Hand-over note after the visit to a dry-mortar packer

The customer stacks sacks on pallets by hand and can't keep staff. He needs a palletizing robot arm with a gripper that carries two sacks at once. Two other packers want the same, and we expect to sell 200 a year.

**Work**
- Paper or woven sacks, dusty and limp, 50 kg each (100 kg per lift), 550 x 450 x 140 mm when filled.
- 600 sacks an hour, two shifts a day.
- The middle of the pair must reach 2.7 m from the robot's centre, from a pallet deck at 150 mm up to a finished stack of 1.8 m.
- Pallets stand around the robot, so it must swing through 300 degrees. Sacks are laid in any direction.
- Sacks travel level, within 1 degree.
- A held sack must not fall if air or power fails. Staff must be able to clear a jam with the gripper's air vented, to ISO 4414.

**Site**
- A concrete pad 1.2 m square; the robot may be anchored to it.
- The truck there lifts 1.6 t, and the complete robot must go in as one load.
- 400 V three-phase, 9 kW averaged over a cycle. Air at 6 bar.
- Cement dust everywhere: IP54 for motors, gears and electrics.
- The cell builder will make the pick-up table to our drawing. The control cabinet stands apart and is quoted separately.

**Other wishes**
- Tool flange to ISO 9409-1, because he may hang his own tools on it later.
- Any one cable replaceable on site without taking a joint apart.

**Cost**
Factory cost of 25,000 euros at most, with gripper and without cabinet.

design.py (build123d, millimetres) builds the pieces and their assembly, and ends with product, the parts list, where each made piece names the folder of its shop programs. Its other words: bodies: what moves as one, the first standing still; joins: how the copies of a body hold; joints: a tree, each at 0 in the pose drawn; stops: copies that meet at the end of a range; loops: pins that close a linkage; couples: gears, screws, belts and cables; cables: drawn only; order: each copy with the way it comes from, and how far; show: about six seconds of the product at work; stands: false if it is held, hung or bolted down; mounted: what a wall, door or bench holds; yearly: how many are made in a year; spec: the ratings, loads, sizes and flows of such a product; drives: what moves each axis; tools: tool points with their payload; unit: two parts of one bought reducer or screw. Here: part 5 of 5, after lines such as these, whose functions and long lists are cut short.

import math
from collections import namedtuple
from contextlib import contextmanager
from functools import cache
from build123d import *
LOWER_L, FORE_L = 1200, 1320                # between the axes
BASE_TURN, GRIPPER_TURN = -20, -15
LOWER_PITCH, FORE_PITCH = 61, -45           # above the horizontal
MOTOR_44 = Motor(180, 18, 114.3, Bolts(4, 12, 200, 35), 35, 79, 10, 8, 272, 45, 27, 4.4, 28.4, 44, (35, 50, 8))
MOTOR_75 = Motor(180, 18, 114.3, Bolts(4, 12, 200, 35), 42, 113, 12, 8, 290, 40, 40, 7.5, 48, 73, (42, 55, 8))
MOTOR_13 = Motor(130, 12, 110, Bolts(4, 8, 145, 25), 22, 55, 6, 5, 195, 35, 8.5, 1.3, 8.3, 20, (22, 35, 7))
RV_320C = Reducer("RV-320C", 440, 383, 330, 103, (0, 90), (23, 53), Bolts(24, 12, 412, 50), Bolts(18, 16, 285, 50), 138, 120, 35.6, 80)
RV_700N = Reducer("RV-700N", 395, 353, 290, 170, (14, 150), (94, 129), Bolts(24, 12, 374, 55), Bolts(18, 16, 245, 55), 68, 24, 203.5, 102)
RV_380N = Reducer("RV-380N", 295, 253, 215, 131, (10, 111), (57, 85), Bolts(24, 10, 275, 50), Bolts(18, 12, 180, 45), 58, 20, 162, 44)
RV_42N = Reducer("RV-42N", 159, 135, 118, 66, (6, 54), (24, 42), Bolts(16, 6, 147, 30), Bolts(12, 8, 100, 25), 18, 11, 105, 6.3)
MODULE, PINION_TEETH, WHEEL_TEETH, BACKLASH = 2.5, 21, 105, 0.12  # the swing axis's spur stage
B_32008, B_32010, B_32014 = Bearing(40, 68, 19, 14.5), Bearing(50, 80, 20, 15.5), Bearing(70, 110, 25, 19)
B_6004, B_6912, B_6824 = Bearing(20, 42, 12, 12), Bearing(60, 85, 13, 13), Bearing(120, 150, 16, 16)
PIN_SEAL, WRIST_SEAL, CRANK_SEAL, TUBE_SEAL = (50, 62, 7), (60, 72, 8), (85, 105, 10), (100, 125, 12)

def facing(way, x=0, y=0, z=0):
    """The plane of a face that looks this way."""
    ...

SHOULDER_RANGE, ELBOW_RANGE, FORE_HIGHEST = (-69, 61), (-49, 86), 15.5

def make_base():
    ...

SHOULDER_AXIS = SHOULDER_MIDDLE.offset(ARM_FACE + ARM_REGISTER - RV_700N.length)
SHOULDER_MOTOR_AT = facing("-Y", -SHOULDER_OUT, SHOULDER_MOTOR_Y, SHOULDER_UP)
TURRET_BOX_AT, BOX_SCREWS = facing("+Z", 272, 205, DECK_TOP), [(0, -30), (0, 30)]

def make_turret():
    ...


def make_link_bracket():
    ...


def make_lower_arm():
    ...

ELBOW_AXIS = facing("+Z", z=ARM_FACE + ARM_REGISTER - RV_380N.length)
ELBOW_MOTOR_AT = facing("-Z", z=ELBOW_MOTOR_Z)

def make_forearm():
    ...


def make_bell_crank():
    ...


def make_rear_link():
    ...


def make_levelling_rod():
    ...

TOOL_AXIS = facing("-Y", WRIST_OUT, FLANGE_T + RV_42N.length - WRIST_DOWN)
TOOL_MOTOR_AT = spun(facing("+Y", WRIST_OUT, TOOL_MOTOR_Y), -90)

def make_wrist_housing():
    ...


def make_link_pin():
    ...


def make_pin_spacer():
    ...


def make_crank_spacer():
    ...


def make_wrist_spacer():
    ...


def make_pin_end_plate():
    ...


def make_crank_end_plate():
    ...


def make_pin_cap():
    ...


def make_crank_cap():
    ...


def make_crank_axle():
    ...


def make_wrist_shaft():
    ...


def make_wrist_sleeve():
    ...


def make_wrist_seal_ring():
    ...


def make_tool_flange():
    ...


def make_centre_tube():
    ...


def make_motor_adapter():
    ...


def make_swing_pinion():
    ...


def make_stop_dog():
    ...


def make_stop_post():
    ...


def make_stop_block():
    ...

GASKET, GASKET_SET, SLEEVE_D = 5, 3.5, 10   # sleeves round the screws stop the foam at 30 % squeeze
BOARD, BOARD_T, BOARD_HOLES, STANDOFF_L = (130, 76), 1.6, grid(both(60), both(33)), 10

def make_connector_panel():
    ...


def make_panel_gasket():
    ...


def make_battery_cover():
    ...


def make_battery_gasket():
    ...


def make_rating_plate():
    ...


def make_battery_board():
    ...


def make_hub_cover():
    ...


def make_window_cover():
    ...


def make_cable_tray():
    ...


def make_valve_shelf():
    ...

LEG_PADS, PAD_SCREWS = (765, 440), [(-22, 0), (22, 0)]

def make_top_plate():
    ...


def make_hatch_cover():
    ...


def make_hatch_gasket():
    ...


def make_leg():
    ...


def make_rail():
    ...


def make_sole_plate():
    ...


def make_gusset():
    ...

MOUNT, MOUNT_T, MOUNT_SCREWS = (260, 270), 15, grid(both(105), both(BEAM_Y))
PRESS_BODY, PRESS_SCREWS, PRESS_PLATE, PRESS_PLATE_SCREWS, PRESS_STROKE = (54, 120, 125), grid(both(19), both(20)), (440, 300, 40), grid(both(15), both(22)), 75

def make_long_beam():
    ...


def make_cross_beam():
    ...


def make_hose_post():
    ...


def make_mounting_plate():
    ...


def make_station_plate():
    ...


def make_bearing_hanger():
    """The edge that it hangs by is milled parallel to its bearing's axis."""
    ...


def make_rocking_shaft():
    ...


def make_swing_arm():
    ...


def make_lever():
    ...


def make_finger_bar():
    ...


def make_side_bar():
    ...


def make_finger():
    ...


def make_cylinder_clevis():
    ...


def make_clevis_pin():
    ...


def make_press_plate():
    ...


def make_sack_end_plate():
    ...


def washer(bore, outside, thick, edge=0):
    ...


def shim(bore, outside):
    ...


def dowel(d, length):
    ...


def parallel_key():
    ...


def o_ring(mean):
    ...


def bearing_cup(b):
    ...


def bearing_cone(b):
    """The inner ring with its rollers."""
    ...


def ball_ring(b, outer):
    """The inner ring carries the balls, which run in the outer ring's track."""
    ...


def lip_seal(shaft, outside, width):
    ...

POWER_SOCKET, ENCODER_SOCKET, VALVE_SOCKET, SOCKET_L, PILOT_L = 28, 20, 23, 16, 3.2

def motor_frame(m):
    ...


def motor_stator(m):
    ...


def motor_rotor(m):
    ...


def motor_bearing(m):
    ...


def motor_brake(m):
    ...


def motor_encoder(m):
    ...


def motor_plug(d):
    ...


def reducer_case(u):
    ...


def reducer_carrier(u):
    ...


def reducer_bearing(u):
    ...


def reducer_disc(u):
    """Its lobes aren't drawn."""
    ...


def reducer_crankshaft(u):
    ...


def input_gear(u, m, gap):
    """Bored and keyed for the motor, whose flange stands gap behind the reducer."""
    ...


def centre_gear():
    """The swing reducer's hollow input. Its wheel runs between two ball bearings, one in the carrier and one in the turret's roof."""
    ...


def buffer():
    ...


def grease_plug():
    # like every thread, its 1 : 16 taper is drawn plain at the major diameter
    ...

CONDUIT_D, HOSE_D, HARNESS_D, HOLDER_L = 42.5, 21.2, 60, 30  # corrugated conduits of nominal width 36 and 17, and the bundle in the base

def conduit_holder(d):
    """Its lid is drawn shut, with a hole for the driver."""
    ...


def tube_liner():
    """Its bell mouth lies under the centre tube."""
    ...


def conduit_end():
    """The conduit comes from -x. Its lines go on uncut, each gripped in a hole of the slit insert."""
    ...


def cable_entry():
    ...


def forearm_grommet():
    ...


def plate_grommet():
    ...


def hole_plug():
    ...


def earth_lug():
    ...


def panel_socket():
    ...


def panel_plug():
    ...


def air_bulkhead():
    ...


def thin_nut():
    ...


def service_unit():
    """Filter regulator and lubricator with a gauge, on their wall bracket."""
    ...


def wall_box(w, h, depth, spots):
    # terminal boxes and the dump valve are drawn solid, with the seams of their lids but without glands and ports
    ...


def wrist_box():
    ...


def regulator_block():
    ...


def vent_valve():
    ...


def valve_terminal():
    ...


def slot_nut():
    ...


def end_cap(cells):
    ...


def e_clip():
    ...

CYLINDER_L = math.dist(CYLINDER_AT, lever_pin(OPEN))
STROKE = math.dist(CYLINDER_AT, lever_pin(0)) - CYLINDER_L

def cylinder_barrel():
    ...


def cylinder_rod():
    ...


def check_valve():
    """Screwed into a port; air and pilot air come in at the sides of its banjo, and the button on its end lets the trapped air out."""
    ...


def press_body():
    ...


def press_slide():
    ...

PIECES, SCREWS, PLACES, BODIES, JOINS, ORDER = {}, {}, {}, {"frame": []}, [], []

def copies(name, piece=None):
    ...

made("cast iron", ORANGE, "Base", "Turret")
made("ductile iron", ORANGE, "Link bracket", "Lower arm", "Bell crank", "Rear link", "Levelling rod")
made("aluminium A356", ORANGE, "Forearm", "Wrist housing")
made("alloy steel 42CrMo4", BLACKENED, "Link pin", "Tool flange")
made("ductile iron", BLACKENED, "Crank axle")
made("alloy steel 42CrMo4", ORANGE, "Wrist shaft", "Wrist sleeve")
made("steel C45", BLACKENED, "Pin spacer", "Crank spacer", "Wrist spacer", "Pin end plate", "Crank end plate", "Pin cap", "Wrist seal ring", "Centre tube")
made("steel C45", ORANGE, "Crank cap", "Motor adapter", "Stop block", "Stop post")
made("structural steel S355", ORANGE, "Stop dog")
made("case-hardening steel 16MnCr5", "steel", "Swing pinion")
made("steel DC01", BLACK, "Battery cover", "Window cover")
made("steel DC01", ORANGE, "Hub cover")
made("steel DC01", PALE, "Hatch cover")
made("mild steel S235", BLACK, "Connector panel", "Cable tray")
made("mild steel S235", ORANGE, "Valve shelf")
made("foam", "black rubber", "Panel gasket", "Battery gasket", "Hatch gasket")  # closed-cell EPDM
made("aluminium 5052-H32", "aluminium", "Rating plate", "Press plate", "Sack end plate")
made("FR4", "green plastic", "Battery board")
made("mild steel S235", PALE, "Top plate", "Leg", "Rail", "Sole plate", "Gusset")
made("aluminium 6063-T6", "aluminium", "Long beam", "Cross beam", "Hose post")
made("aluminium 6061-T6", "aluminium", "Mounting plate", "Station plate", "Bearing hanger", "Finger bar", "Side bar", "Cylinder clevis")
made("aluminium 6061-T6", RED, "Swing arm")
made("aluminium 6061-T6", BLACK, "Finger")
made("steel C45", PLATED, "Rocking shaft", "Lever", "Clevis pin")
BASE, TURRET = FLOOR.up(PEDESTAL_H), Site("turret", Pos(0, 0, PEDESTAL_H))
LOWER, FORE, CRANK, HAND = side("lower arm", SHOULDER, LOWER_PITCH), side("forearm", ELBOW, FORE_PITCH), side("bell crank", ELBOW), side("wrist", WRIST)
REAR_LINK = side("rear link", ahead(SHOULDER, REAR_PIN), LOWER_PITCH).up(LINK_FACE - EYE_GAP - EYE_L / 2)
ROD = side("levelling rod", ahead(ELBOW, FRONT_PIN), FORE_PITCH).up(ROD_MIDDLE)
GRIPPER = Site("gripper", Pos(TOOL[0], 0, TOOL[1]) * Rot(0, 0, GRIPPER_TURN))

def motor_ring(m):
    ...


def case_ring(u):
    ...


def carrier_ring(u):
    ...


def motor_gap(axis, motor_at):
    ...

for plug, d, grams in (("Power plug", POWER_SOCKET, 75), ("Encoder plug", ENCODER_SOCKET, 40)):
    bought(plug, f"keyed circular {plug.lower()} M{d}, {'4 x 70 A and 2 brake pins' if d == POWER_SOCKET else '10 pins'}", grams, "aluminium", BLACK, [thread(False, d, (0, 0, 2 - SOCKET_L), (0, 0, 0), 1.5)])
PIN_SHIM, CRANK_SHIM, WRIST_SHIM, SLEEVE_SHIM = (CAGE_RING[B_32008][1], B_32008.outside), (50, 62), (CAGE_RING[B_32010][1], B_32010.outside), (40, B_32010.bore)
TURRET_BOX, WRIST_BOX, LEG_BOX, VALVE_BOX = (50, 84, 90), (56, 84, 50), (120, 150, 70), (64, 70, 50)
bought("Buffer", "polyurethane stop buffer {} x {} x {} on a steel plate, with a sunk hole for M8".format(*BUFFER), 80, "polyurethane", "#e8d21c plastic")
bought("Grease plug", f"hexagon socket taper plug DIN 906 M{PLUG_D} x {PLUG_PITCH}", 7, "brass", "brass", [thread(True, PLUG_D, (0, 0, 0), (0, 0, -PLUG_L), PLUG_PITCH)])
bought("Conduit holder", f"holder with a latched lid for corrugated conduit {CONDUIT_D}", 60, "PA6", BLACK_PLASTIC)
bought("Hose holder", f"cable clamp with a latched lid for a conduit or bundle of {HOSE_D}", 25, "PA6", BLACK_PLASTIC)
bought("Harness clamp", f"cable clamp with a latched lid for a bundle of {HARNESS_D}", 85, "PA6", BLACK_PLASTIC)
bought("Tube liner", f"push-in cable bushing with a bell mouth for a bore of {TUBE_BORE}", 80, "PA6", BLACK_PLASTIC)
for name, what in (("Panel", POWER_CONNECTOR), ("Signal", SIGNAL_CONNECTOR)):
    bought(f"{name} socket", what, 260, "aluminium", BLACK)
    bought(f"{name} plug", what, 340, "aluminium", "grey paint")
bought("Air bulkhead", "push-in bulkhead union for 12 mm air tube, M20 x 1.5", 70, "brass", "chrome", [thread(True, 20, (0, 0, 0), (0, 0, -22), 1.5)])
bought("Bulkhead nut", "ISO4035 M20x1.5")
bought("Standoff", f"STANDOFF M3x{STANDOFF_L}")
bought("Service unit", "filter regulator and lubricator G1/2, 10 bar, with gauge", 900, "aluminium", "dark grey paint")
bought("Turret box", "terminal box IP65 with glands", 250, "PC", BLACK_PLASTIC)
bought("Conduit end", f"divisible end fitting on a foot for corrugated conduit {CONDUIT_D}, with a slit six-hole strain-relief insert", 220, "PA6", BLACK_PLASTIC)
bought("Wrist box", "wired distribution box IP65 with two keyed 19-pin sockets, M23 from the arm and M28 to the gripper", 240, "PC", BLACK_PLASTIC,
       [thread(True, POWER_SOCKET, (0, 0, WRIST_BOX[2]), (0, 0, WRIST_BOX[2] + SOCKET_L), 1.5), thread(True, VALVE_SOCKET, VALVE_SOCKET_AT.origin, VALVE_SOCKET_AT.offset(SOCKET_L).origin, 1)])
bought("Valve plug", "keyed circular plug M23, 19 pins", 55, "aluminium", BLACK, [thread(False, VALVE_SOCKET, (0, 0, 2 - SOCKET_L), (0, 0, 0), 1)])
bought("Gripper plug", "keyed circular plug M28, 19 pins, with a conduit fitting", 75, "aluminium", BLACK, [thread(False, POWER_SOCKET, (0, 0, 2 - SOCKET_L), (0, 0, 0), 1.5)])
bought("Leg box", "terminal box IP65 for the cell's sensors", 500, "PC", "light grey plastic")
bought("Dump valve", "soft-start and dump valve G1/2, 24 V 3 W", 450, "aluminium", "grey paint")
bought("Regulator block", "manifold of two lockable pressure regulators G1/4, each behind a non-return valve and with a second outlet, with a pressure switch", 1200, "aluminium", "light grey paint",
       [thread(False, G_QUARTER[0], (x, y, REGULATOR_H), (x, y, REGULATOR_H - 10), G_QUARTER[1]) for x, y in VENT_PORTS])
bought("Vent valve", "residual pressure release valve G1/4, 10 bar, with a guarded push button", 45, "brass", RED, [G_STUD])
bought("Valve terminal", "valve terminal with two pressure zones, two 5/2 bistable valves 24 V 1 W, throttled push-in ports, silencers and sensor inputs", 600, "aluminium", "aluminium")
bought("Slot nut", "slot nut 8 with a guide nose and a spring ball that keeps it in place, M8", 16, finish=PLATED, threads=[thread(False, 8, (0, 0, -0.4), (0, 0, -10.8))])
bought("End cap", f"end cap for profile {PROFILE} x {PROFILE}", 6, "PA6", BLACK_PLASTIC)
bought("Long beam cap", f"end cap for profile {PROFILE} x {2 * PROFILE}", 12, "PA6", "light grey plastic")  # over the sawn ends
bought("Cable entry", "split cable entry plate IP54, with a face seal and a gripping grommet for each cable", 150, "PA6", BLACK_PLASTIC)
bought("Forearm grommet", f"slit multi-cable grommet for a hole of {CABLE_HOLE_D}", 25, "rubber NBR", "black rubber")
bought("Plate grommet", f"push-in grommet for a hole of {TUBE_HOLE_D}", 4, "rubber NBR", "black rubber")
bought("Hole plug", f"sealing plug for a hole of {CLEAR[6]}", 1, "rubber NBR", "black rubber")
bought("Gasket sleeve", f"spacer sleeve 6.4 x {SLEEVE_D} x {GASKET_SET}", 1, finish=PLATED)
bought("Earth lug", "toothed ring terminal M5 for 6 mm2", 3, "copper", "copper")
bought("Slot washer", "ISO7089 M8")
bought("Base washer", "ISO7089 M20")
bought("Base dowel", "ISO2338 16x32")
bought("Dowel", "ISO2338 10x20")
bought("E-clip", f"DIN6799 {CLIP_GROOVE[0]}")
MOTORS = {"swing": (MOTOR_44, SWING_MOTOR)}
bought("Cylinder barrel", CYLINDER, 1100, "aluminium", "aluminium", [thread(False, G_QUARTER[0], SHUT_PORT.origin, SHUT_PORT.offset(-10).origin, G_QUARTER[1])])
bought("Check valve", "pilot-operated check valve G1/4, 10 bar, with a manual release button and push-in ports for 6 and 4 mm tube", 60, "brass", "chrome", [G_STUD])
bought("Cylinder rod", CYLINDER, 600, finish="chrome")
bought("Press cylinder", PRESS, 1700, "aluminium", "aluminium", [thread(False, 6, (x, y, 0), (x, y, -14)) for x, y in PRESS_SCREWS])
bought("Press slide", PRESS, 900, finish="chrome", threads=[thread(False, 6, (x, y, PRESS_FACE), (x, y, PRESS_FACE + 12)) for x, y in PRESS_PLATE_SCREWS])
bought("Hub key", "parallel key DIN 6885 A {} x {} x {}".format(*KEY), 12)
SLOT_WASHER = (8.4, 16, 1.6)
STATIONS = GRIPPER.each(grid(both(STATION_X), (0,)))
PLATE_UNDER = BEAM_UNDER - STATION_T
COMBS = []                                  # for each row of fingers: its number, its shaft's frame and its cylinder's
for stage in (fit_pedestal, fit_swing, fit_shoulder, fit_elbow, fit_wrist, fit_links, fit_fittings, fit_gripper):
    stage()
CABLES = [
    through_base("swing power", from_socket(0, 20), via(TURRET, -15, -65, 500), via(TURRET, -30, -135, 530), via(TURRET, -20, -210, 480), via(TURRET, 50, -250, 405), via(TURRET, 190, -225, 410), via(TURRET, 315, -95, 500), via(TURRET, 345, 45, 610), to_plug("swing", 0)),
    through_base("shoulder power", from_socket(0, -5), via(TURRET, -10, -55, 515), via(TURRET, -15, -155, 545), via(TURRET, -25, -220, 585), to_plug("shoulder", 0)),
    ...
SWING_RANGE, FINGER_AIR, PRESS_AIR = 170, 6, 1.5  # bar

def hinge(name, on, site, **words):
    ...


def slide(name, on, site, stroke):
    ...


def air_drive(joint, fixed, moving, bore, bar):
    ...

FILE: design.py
def grip(shut):
    return {**{f"grip {k}": shut * round(STROKE, 2) for k, _, _ in COMBS}, **{f"press {k}": shut * PRESS_STROKE for k in (1, 2)}}


if __name__ == "__main__":
    assembly = Compound(children=[
        *copies("Sole plate", make_sole_plate()),  # Sole plate
        *copies("Leg", make_leg()),  # Leg
        *copies("Rail", make_rail()),  # Rail
        *copies("Gusset", make_gusset()),  # Gusset
        *copies("Top plate", make_top_plate()),  # Top plate
        *copies("Base dowel", dowel(16, 32)),  # Base dowel
        *copies("Base", make_base()),  # Base
        *copies("Centre tube", make_centre_tube()),  # Centre tube
        *copies("Hole plug", hole_plug()),  # Hole plug
        *copies("Tube liner", tube_liner()),  # Tube liner
        *copies("Harness clamp", conduit_holder(HARNESS_D)),  # Harness clamp
        *copies("Holder screw"),  # Holder screw
        *copies("Base washer", washer(21, 37, 3)),  # Base washer
        *copies("Base screw"),  # Base screw
        *copies("Stop post", make_stop_post()),  # Stop post
        *copies("Post screw"),  # Post screw
        *copies("Stop block", make_stop_block()),  # Stop block
        *copies("Stop screw"),  # Stop screw
        *copies("Buffer", buffer()),  # Buffer
        *copies("Buffer screw with thread lock"),  # Buffer screw with thread lock
        *copies("Turret", make_turret()),  # Turret
        *copies("Tube seal", lip_seal(*TUBE_SEAL)),  # Tube seal
        *copies("Stop dog", make_stop_dog()),  # Stop dog
        *copies("Dog screw"),  # Dog screw
        *copies("Swing centre gear", centre_gear()),  # Swing centre gear
        *copies("Centre bearing", washer(*B_6824[:3], 0.5)),  # Centre bearing
        *copies("Roof bearing inner", ball_ring(B_6824, outer=False)),  # Roof bearing inner
        *copies("Roof bearing outer", ball_ring(B_6824, outer=True)),  # Roof bearing outer
        *copies("Swing reducer case", reducer_case(RV_320C)),  # Swing reducer case
        *copies("Swing reducer carrier", reducer_carrier(RV_320C)),  # Swing reducer carrier
        *copies("Swing main bearing", reducer_bearing(RV_320C)),  # Swing main bearing
        *copies("Swing cycloid disc", reducer_disc(RV_320C)),  # Swing cycloid disc
        *copies("Swing crankshaft", reducer_crankshaft(RV_320C)),  # Swing crankshaft
        *copies("Swing case O-ring", o_ring(case_ring(RV_320C))),  # Swing case O-ring
        *copies("Swing carrier O-ring", o_ring(carrier_ring(RV_320C))),  # Swing carrier O-ring
        *copies("Swing case screw"),  # Swing case screw
        *copies("Swing carrier screw"),  # Swing carrier screw
        *copies("Cable entry", cable_entry()),  # Cable entry
        *copies("Entry screw"),  # Entry screw
        *copies("Motor adapter", make_motor_adapter()),  # Motor adapter
        *copies("Adapter screw"),  # Adapter screw
        *copies("Main motor frame", motor_frame(MOTOR_44)),  # Main motor frame
        *copies("Main motor stator", motor_stator(MOTOR_44)),  # Main motor stator
        *copies("Main motor brake", motor_brake(MOTOR_44)),  # Main motor brake
        *copies("Main motor encoder", motor_encoder(MOTOR_44)),  # Main motor encoder
        *copies("Main motor bearing", motor_bearing(MOTOR_44)),  # Main motor bearing
        *copies("Main motor oil seal", lip_seal(*MOTOR_44.seal)),  # Main motor oil seal
        *copies("Main motor rotor", motor_rotor(MOTOR_44)),  # Main motor rotor
        *copies("Main motor O-ring", o_ring(motor_ring(MOTOR_44))),  # Main motor O-ring
        *copies("Swing pinion", make_swing_pinion()),  # Swing pinion
        *copies("Pinion bearing inner", ball_ring(B_6912, outer=False)),  # Pinion bearing inner
        *copies("Pinion bearing outer", ball_ring(B_6912, outer=True)),  # Pinion bearing outer
        *copies("Pinion screw with thread lock"),  # Pinion screw with thread lock
        *copies("Main motor screw"),  # Main motor screw
        *copies("Power plug", motor_plug(POWER_SOCKET)),  # Power plug
        *copies("Encoder plug", motor_plug(ENCODER_SOCKET)),  # Encoder plug
        *copies("Shoulder input gear", input_gear(RV_700N, MOTOR_75, motor_gap(SHOULDER_AXIS, SHOULDER_MOTOR_AT))),  # Shoulder input gear
        *copies("Shoulder reducer case", reducer_case(RV_700N)),  # Shoulder reducer case
        *copies("Shoulder reducer carrier", reducer_carrier(RV_700N)),  # Shoulder reducer carrier
        *copies("Shoulder main bearing", reducer_bearing(RV_700N)),  # Shoulder main bearing
        *copies("Shoulder cycloid disc", reducer_disc(RV_700N)),  # Shoulder cycloid disc
        *copies("Shoulder crankshaft", reducer_crankshaft(RV_700N)),  # Shoulder crankshaft
        *copies("Shoulder case O-ring", o_ring(case_ring(RV_700N))),  # Shoulder case O-ring
        *copies("Shoulder carrier O-ring", o_ring(carrier_ring(RV_700N))),  # Shoulder carrier O-ring
        *copies("Shoulder case screw"),  # Shoulder case screw
        *copies("Shoulder motor frame", motor_frame(MOTOR_75)),  # Shoulder motor frame
        *copies("Shoulder motor stator", motor_stator(MOTOR_75)),  # Shoulder motor stator
        *copies("Shoulder motor brake", motor_brake(MOTOR_75)),  # Shoulder motor brake
        *copies("Shoulder motor encoder", motor_encoder(MOTOR_75)),  # Shoulder motor encoder
        *copies("Shoulder motor bearing", motor_bearing(MOTOR_75)),  # Shoulder motor bearing
        *copies("Shoulder motor oil seal", lip_seal(*MOTOR_75.seal)),  # Shoulder motor oil seal
        *copies("Shoulder motor rotor", motor_rotor(MOTOR_75)),  # Shoulder motor rotor
        *copies("Shoulder motor O-ring", o_ring(motor_ring(MOTOR_75))),  # Shoulder motor O-ring
        *copies("Shoulder motor screw"),  # Shoulder motor screw
        *copies("Shoulder gear screw with thread lock"),  # Shoulder gear screw with thread lock
        *copies("Lower arm", make_lower_arm()),  # Lower arm
        *copies("Shoulder carrier screw"),  # Shoulder carrier screw
        *copies("Hub cover", make_hub_cover()),  # Hub cover
        *copies("Cover screw with thread lock"),  # Cover screw with thread lock
        *copies("Window cover", make_window_cover()),  # Window cover
        *copies("Window screw with thread lock"),  # Window screw with thread lock
        *copies("Forearm", make_forearm()),  # Forearm
        *copies("Elbow input gear", input_gear(RV_380N, MOTOR_44, motor_gap(ELBOW_AXIS, ELBOW_MOTOR_AT))),  # Elbow input gear
        *copies("Elbow reducer case", reducer_case(RV_380N)),  # Elbow reducer case
        *copies("Elbow reducer carrier", reducer_carrier(RV_380N)),  # Elbow reducer carrier
        *copies("Elbow main bearing", reducer_bearing(RV_380N)),  # Elbow main bearing
        *copies("Elbow cycloid disc", reducer_disc(RV_380N)),  # Elbow cycloid disc
        *copies("Elbow crankshaft", reducer_crankshaft(RV_380N)),  # Elbow crankshaft
        *copies("Elbow case O-ring", o_ring(case_ring(RV_380N))),  # Elbow case O-ring
        *copies("Elbow carrier O-ring", o_ring(carrier_ring(RV_380N))),  # Elbow carrier O-ring
        *copies("Elbow case screw"),  # Elbow case screw
        *copies("Elbow gear screw with thread lock"),  # Elbow gear screw with thread lock
        *copies("Conduit end", conduit_end()),  # Conduit end
        *copies("Fitting screw"),  # Fitting screw
        *copies("Elbow carrier screw"),  # Elbow carrier screw
        *copies("Crank axle", make_crank_axle()),  # Crank axle
        *copies("Axle screw"),  # Axle screw
        *copies("Bell crank", make_bell_crank()),  # Bell crank
        *copies("Crank seal", lip_seal(*CRANK_SEAL)),  # Crank seal
        *copies("Crank bearing cup", bearing_cup(B_32014)),  # Crank bearing cup
        *copies("Crank bearing cone", bearing_cone(B_32014)),  # Crank bearing cone
        *copies("Crank spacer", make_crank_spacer()),  # Crank spacer
        *copies("Crank shim", shim(*CRANK_SHIM)),  # Crank shim
        *copies("Crank end plate", make_crank_end_plate()),  # Crank end plate
        *copies("End screw with thread lock"),  # End screw with thread lock
        *copies("Crank cap", make_crank_cap()),  # Crank cap
        *copies("Crank cap screw"),  # Crank cap screw
        *copies("Wrist housing", make_wrist_housing()),  # Wrist housing
        *copies("Tool input gear", input_gear(RV_42N, MOTOR_13, motor_gap(TOOL_AXIS, TOOL_MOTOR_AT))),  # Tool input gear
        *copies("Tool reducer case", reducer_case(RV_42N)),  # Tool reducer case
        *copies("Tool reducer carrier", reducer_carrier(RV_42N)),  # Tool reducer carrier
        *copies("Tool main bearing", reducer_bearing(RV_42N)),  # Tool main bearing
        *copies("Tool cycloid disc", reducer_disc(RV_42N)),  # Tool cycloid disc
        *copies("Tool crankshaft", reducer_crankshaft(RV_42N)),  # Tool crankshaft
        *copies("Tool case O-ring", o_ring(case_ring(RV_42N))),  # Tool case O-ring
        *copies("Tool carrier O-ring", o_ring(carrier_ring(RV_42N))),  # Tool carrier O-ring
        *copies("Tool case screw"),  # Tool case screw
        *copies("Tool motor frame", motor_frame(MOTOR_13)),  # Tool motor frame
        *copies("Tool motor stator", motor_stator(MOTOR_13)),  # Tool motor stator
        *copies("Tool motor brake", motor_brake(MOTOR_13)),  # Tool motor brake
        *copies("Tool motor encoder", motor_encoder(MOTOR_13)),  # Tool motor encoder
        *copies("Tool motor bearing", motor_bearing(MOTOR_13)),  # Tool motor bearing
        *copies("Tool motor oil seal", lip_seal(*MOTOR_13.seal)),  # Tool motor oil seal
        *copies("Tool motor rotor", motor_rotor(MOTOR_13)),  # Tool motor rotor
        *copies("Tool motor O-ring", o_ring(motor_ring(MOTOR_13))),  # Tool motor O-ring
        *copies("Tool motor screw"),  # Tool motor screw
        *copies("Tool gear screw with thread lock"),  # Tool gear screw with thread lock
        *copies("Tool flange", make_tool_flange()),  # Tool flange
        *copies("Tool carrier screw"),  # Tool carrier screw
        *copies("Wrist seal", lip_seal(*WRIST_SEAL)),  # Wrist seal
        *copies("Wrist bearing cup", bearing_cup(B_32010)),  # Wrist bearing cup
        *copies("Wrist bearing cone", bearing_cone(B_32010)),  # Wrist bearing cone
        *copies("Wrist spacer", make_wrist_spacer()),  # Wrist spacer
        *copies("Wrist shim", shim(*WRIST_SHIM)),  # Wrist shim
        *copies("Wrist seal ring", make_wrist_seal_ring()),  # Wrist seal ring
        *copies("Seal ring screw"),  # Seal ring screw
        *copies("Valve shelf", make_valve_shelf()),  # Valve shelf
        *copies("Panel screw with thread lock"),  # Panel screw with thread lock
        *copies("Regulator block", regulator_block()),  # Regulator block
        *copies("Vent valve", vent_valve()),  # Vent valve
        *copies("Valve screw"),  # Valve screw
        *copies("Wrist box", wrist_box()),  # Wrist box
        *copies("Gripper plug", motor_plug(POWER_SOCKET)),  # Gripper plug
        *copies("Valve plug", motor_plug(VALVE_SOCKET)),  # Valve plug
        *copies("Wrist shaft", make_wrist_shaft()),  # Wrist shaft
        *copies("Wrist shaft screw"),  # Wrist shaft screw
        *copies("Wrist sleeve", make_wrist_sleeve()),  # Wrist sleeve
        *copies("Sleeve shim", shim(*SLEEVE_SHIM)),  # Sleeve shim
        *copies("Dowel", dowel(10, 20)),  # Dowel
        *copies("Link bracket", make_link_bracket()),  # Link bracket
        *copies("Bracket screw"),  # Bracket screw
        *copies("Link pin", make_link_pin()),  # Link pin
        *copies("Rear link", make_rear_link()),  # Rear link
        *copies("Pin seal", lip_seal(*PIN_SEAL)),  # Pin seal
        *copies("Pin bearing cup", bearing_cup(B_32008)),  # Pin bearing cup
        *copies("Pin bearing cone", bearing_cone(B_32008)),  # Pin bearing cone
        *copies("Pin spacer", make_pin_spacer()),  # Pin spacer
        *copies("Pin end plate", make_pin_end_plate()),  # Pin end plate
        *copies("Pin screw with thread lock"),  # Pin screw with thread lock
        *copies("Pin shim", shim(*PIN_SHIM)),  # Pin shim
        *copies("Pin cap", make_pin_cap()),  # Pin cap
        *copies("Pin cap screw"),  # Pin cap screw
        *copies("Levelling rod", make_levelling_rod()),  # Levelling rod
        *copies("Panel gasket", make_panel_gasket()),  # Panel gasket
        *copies("Gasket sleeve", washer(6.4, SLEEVE_D, GASKET_SET)),  # Gasket sleeve
        *copies("Connector panel", make_connector_panel()),  # Connector panel
        *copies("Panel socket", panel_socket()),  # Panel socket
        *copies("Panel plug", panel_plug()),  # Panel plug
        *copies("Signal socket", panel_socket()),  # Signal socket
        *copies("Signal plug", panel_plug()),  # Signal plug
        *copies("Socket screw with thread lock"),  # Socket screw with thread lock
        *copies("Air bulkhead", air_bulkhead()),  # Air bulkhead
        *copies("Bulkhead nut", thin_nut()),  # Bulkhead nut
        *copies("Earth lug", earth_lug()),  # Earth lug
        *copies("Earth screw with thread lock"),  # Earth screw with thread lock
        *copies("Battery gasket", make_battery_gasket()),  # Battery gasket
        *copies("Battery cover", make_battery_cover()),  # Battery cover
        *copies("Standoff", washer(3, 4.2, STANDOFF_L)),  # Standoff
        *copies("Battery board", make_battery_board()),  # Battery board
        *copies("Board screw"),  # Board screw
        *copies("Rating plate", make_rating_plate()),  # Rating plate
        *copies("Hatch gasket", make_hatch_gasket()),  # Hatch gasket
        *copies("Hatch cover", make_hatch_cover()),  # Hatch cover
        *copies("Grease plug", grease_plug()),  # Grease plug
        *copies("Forearm grommet", forearm_grommet()),  # Forearm grommet
        *copies("Conduit holder", conduit_holder(CONDUIT_D)),  # Conduit holder
        *copies("Hose holder", conduit_holder(HOSE_D)),  # Hose holder
        *copies("Cable tray", make_cable_tray()),  # Cable tray
        *copies("Tray screw with thread lock"),  # Tray screw with thread lock
        *copies("Turret box", wall_box(*TURRET_BOX, BOX_SCREWS)),  # Turret box
        *copies("Leg box", wall_box(*LEG_BOX, PAD_SCREWS)),  # Leg box
        *copies("Dump valve", wall_box(*VALVE_BOX, PAD_SCREWS)),  # Dump valve
        *copies("Service unit", service_unit()),  # Service unit
        *copies("Mounting plate", make_mounting_plate()),  # Mounting plate
        *copies("Long beam", make_long_beam()),  # Long beam
        *copies("Slot nut", slot_nut()),  # Slot nut
        *copies("Beam screw"),  # Beam screw
        *copies("Flange screw"),  # Flange screw
        *copies("Cross beam", make_cross_beam()),  # Cross beam
        *copies("Slot washer", washer(*SLOT_WASHER)),  # Slot washer
        *copies("Cross beam screw"),  # Cross beam screw
        *copies("End cap", end_cap(1)),  # End cap
        *copies("Long beam cap", end_cap(2)),  # Long beam cap
        *copies("Station plate", make_station_plate()),  # Station plate
        *copies("Cylinder clevis", make_cylinder_clevis()),  # Cylinder clevis
        *copies("Press cylinder", press_body()),  # Press cylinder
        *copies("Press slide", press_slide()),  # Press slide
        *copies("Press screw"),  # Press screw
        *copies("Valve terminal", valve_terminal()),  # Valve terminal
        *copies("Plate grommet", plate_grommet()),  # Plate grommet
        *copies("Station screw"),  # Station screw
        *copies("Cylinder barrel", cylinder_barrel()),  # Cylinder barrel
        *copies("Cylinder rod", cylinder_rod()),  # Cylinder rod
        *copies("Check valve", check_valve()),  # Check valve
        *copies("Clevis pin", make_clevis_pin()),  # Clevis pin
        *copies("E-clip", e_clip()),  # E-clip
        *copies("Rocking shaft", make_rocking_shaft()),  # Rocking shaft
        *copies("Lever", make_lever()),  # Lever
        *copies("Hub key", parallel_key()),  # Hub key
        *copies("Swing arm", make_swing_arm()),  # Swing arm
        *copies("Pinch screw with thread lock"),  # Pinch screw with thread lock
        *copies("Hanger bearing outer", ball_ring(B_6004, outer=True)),  # Hanger bearing outer
        *copies("Hanger bearing inner", ball_ring(B_6004, outer=False)),  # Hanger bearing inner
        *copies("Bearing hanger", make_bearing_hanger()),  # Bearing hanger
        *copies("Finger bar", make_finger_bar()),  # Finger bar
        *copies("Finger", make_finger()),  # Finger
        *copies("Bar screw"),  # Bar screw
        *copies("Side bar", make_side_bar()),  # Side bar
        *copies("Side bar screw with thread lock"),  # Side bar screw with thread lock
        *copies("Hanger screw"),  # Hanger screw
        *copies("Press plate", make_press_plate()),  # Press plate
        *copies("Hose post", make_hose_post()),  # Hose post
        *copies("Sack end plate", make_sack_end_plate()),  # Sack end plate
    ])

product = {
    "name": "Four-axis bag palletizing robot",
    "yearly": 200,
    "pieces": PIECES,
    "bodies": BODIES,
    "joins": JOINS,

    "joints": [
        hinge("swing", "frame", TURRET, range=[-SWING_RANGE + BASE_TURN, SWING_RANGE + BASE_TURN]),
        # The controller also limits the next two together, to keep the forearm between 113 below and 15.5 above level, and the gripper off arm, turret, pedestal and floor
        hinge("shoulder", "turret", LOWER.under(), range=list(SHOULDER_RANGE)),
        hinge("elbow", "lower arm", FORE, range=list(ELBOW_RANGE), after={"shoulder": FORE_PITCH + ELBOW_RANGE[1] - FORE_HIGHEST}),
        hinge("wrist pivot", "forearm", HAND),
        # The bare axis. With this gripper the controller's limits are -150 and 90, which give a sack every bearing; there its conduit of 1050 spans 910
        hinge("tool", "wrist", GRIPPER, range=[-360, 360]),
        hinge("bell crank", "lower arm", CRANK),
        hinge("rear link", "turret", REAR_LINK),
        hinge("levelling rod", "bell crank", ROD),
        hinge("centre gear", "turret", TURRET.of("centre gear")),
        *(hinge(f"{axis} rotor", motor.body, motor.of(f"{axis} rotor")) for axis, (_, motor) in MOTORS.items()),
        *(hinge(f"fingers {k}", "gripper", comb) for k, comb, _ in COMBS),
        *(hinge(f"barrel {k}", "gripper", barrel.on(facing("+X"))) for k, _, barrel in COMBS),
        *(slide(f"grip {k}", barrel.body, barrel.of(f"piston {k}"), STROKE) for k, _, barrel in COMBS),
        *(slide(f"press {k}", "gripper", station.of(f"press {k}").under(PLATE_UNDER), PRESS_STROKE) for k, station in enumerate(STATIONS, 1)),
    ],
    "stops": [{"joint": f"{joint} {k}", "at": round(at, 2), "between": [f"{moving}-{k}", f"{fixed}-{k}"]}
              for joint, moving, fixed, count, stroke in (("grip", "Cylinder rod", "Cylinder barrel", len(COMBS), STROKE), ("press", "Press slide", "Press cylinder", len(STATIONS), PRESS_STROKE)) for k in range(1, count + 1) for at in (0, stroke)],
    "loops": [
        {"between": ["rear link", "bell crank"], "at": REAR_LINK.point(LOWER_L), "axis": REAR_LINK.way()},
        {"between": ["levelling rod", "wrist"], "at": ROD.point(FORE_L), "axis": ROD.way()},
        *({"between": [f"piston {k}", comb.body], "at": barrel.point(z=CYLINDER_L), "axis": comb.way()} for k, comb, barrel in COMBS),
    ],
    "couples": [
        {"follows": "centre gear", "drive": "swing", "ratio": -RV_320C.ratio, "between": ["Swing centre gear-1", "Swing crankshaft-1"], "unit": True},
        {"follows": "swing rotor", "drive": "centre gear", "ratio": WHEEL_TEETH / PINION_TEETH, "between": ["Swing pinion-1", "Swing centre gear-1"]},
        *({"follows": f"{axis.lower()} rotor", "drive": axis.lower(), "ratio": -unit.ratio, "between": [f"{axis} input gear-1", f"{axis} crankshaft-1"], "unit": True} for axis, unit in (("Shoulder", RV_700N), ("Elbow", RV_380N), ("Tool", RV_42N))),
    ],
    "drives": [
        {"joint": "swing", "by": ["Main motor stator-1", "Main motor rotor-1"], "rated": 3136, "peak": 7840, "speed": 100, "brake": True},
        {"joint": "shoulder", "by": ["Shoulder motor stator-1", "Shoulder motor rotor-1"], "rated": 7000, "peak": 17500, "speed": 85, "brake": True},  # 8600 at full reach with two sacks, which the brake holds 1.7 times; under 7000 over a cycle
        {"joint": "elbow", "by": ["Main motor stator-2", "Main motor rotor-2"], "rated": 3680, "peak": 9300, "speed": 100, "brake": True},
        {"joint": "tool", "by": ["Tool motor stator-1", "Tool motor rotor-1"], "rated": 412, "peak": 1029, "speed": 170, "brake": True},
        *(air_drive(f"grip {k}", f"Cylinder barrel-{k}", f"Cylinder rod-{k}", 50, FINGER_AIR) for k, _, _ in COMBS),
        *(air_drive(f"press {k}", f"Press cylinder-{k}", f"Press slide-{k}", 40, PRESS_AIR) for k in (1, 2)),
    ],
    "tools": [{"on": "Mounting plate-1", "at": GRIPPER.point(z=-MOUNT_T), "payload_kg": 100}],  # two sacks of 50 kg; with the gripper about 180 kg on the flange
    "cables": CABLES,
    "order": ORDER,
    "show": [
        {"move": {"shoulder": 6, "elbow": 2}, "seconds": 0.7},
        {"move": grip(1), "seconds": 0.6},
        {"move": {"shoulder": -12, "elbow": 14}, "seconds": 0.9},
        {"move": {"swing": 75, "tool": 90, "shoulder": -4, "elbow": 12}, "seconds": 1.4},
        {"move": {"shoulder": 24, "elbow": 10}, "seconds": 0.9},
        {"move": grip(0), "seconds": 0.5},
        {"move": {"shoulder": 0, "elbow": 10}, "seconds": 0.7},
        {"move": {"swing": 0, "tool": 0, "elbow": 0}, "seconds": 1.3},
    ],
    "stands": False,
    "mounted": [f"Sole plate-{k}" for k in range(1, 5)],  # by sixteen M20 anchors, which belong to the floor and aren't drawn
    "spec": {
        "grams": 1_420_000,
        "volts": 400, "watts": 9000, "ip": 54,  # of motors, gear rooms, base and boxes; the arms are open castings with sheathed cables inside
    },
}
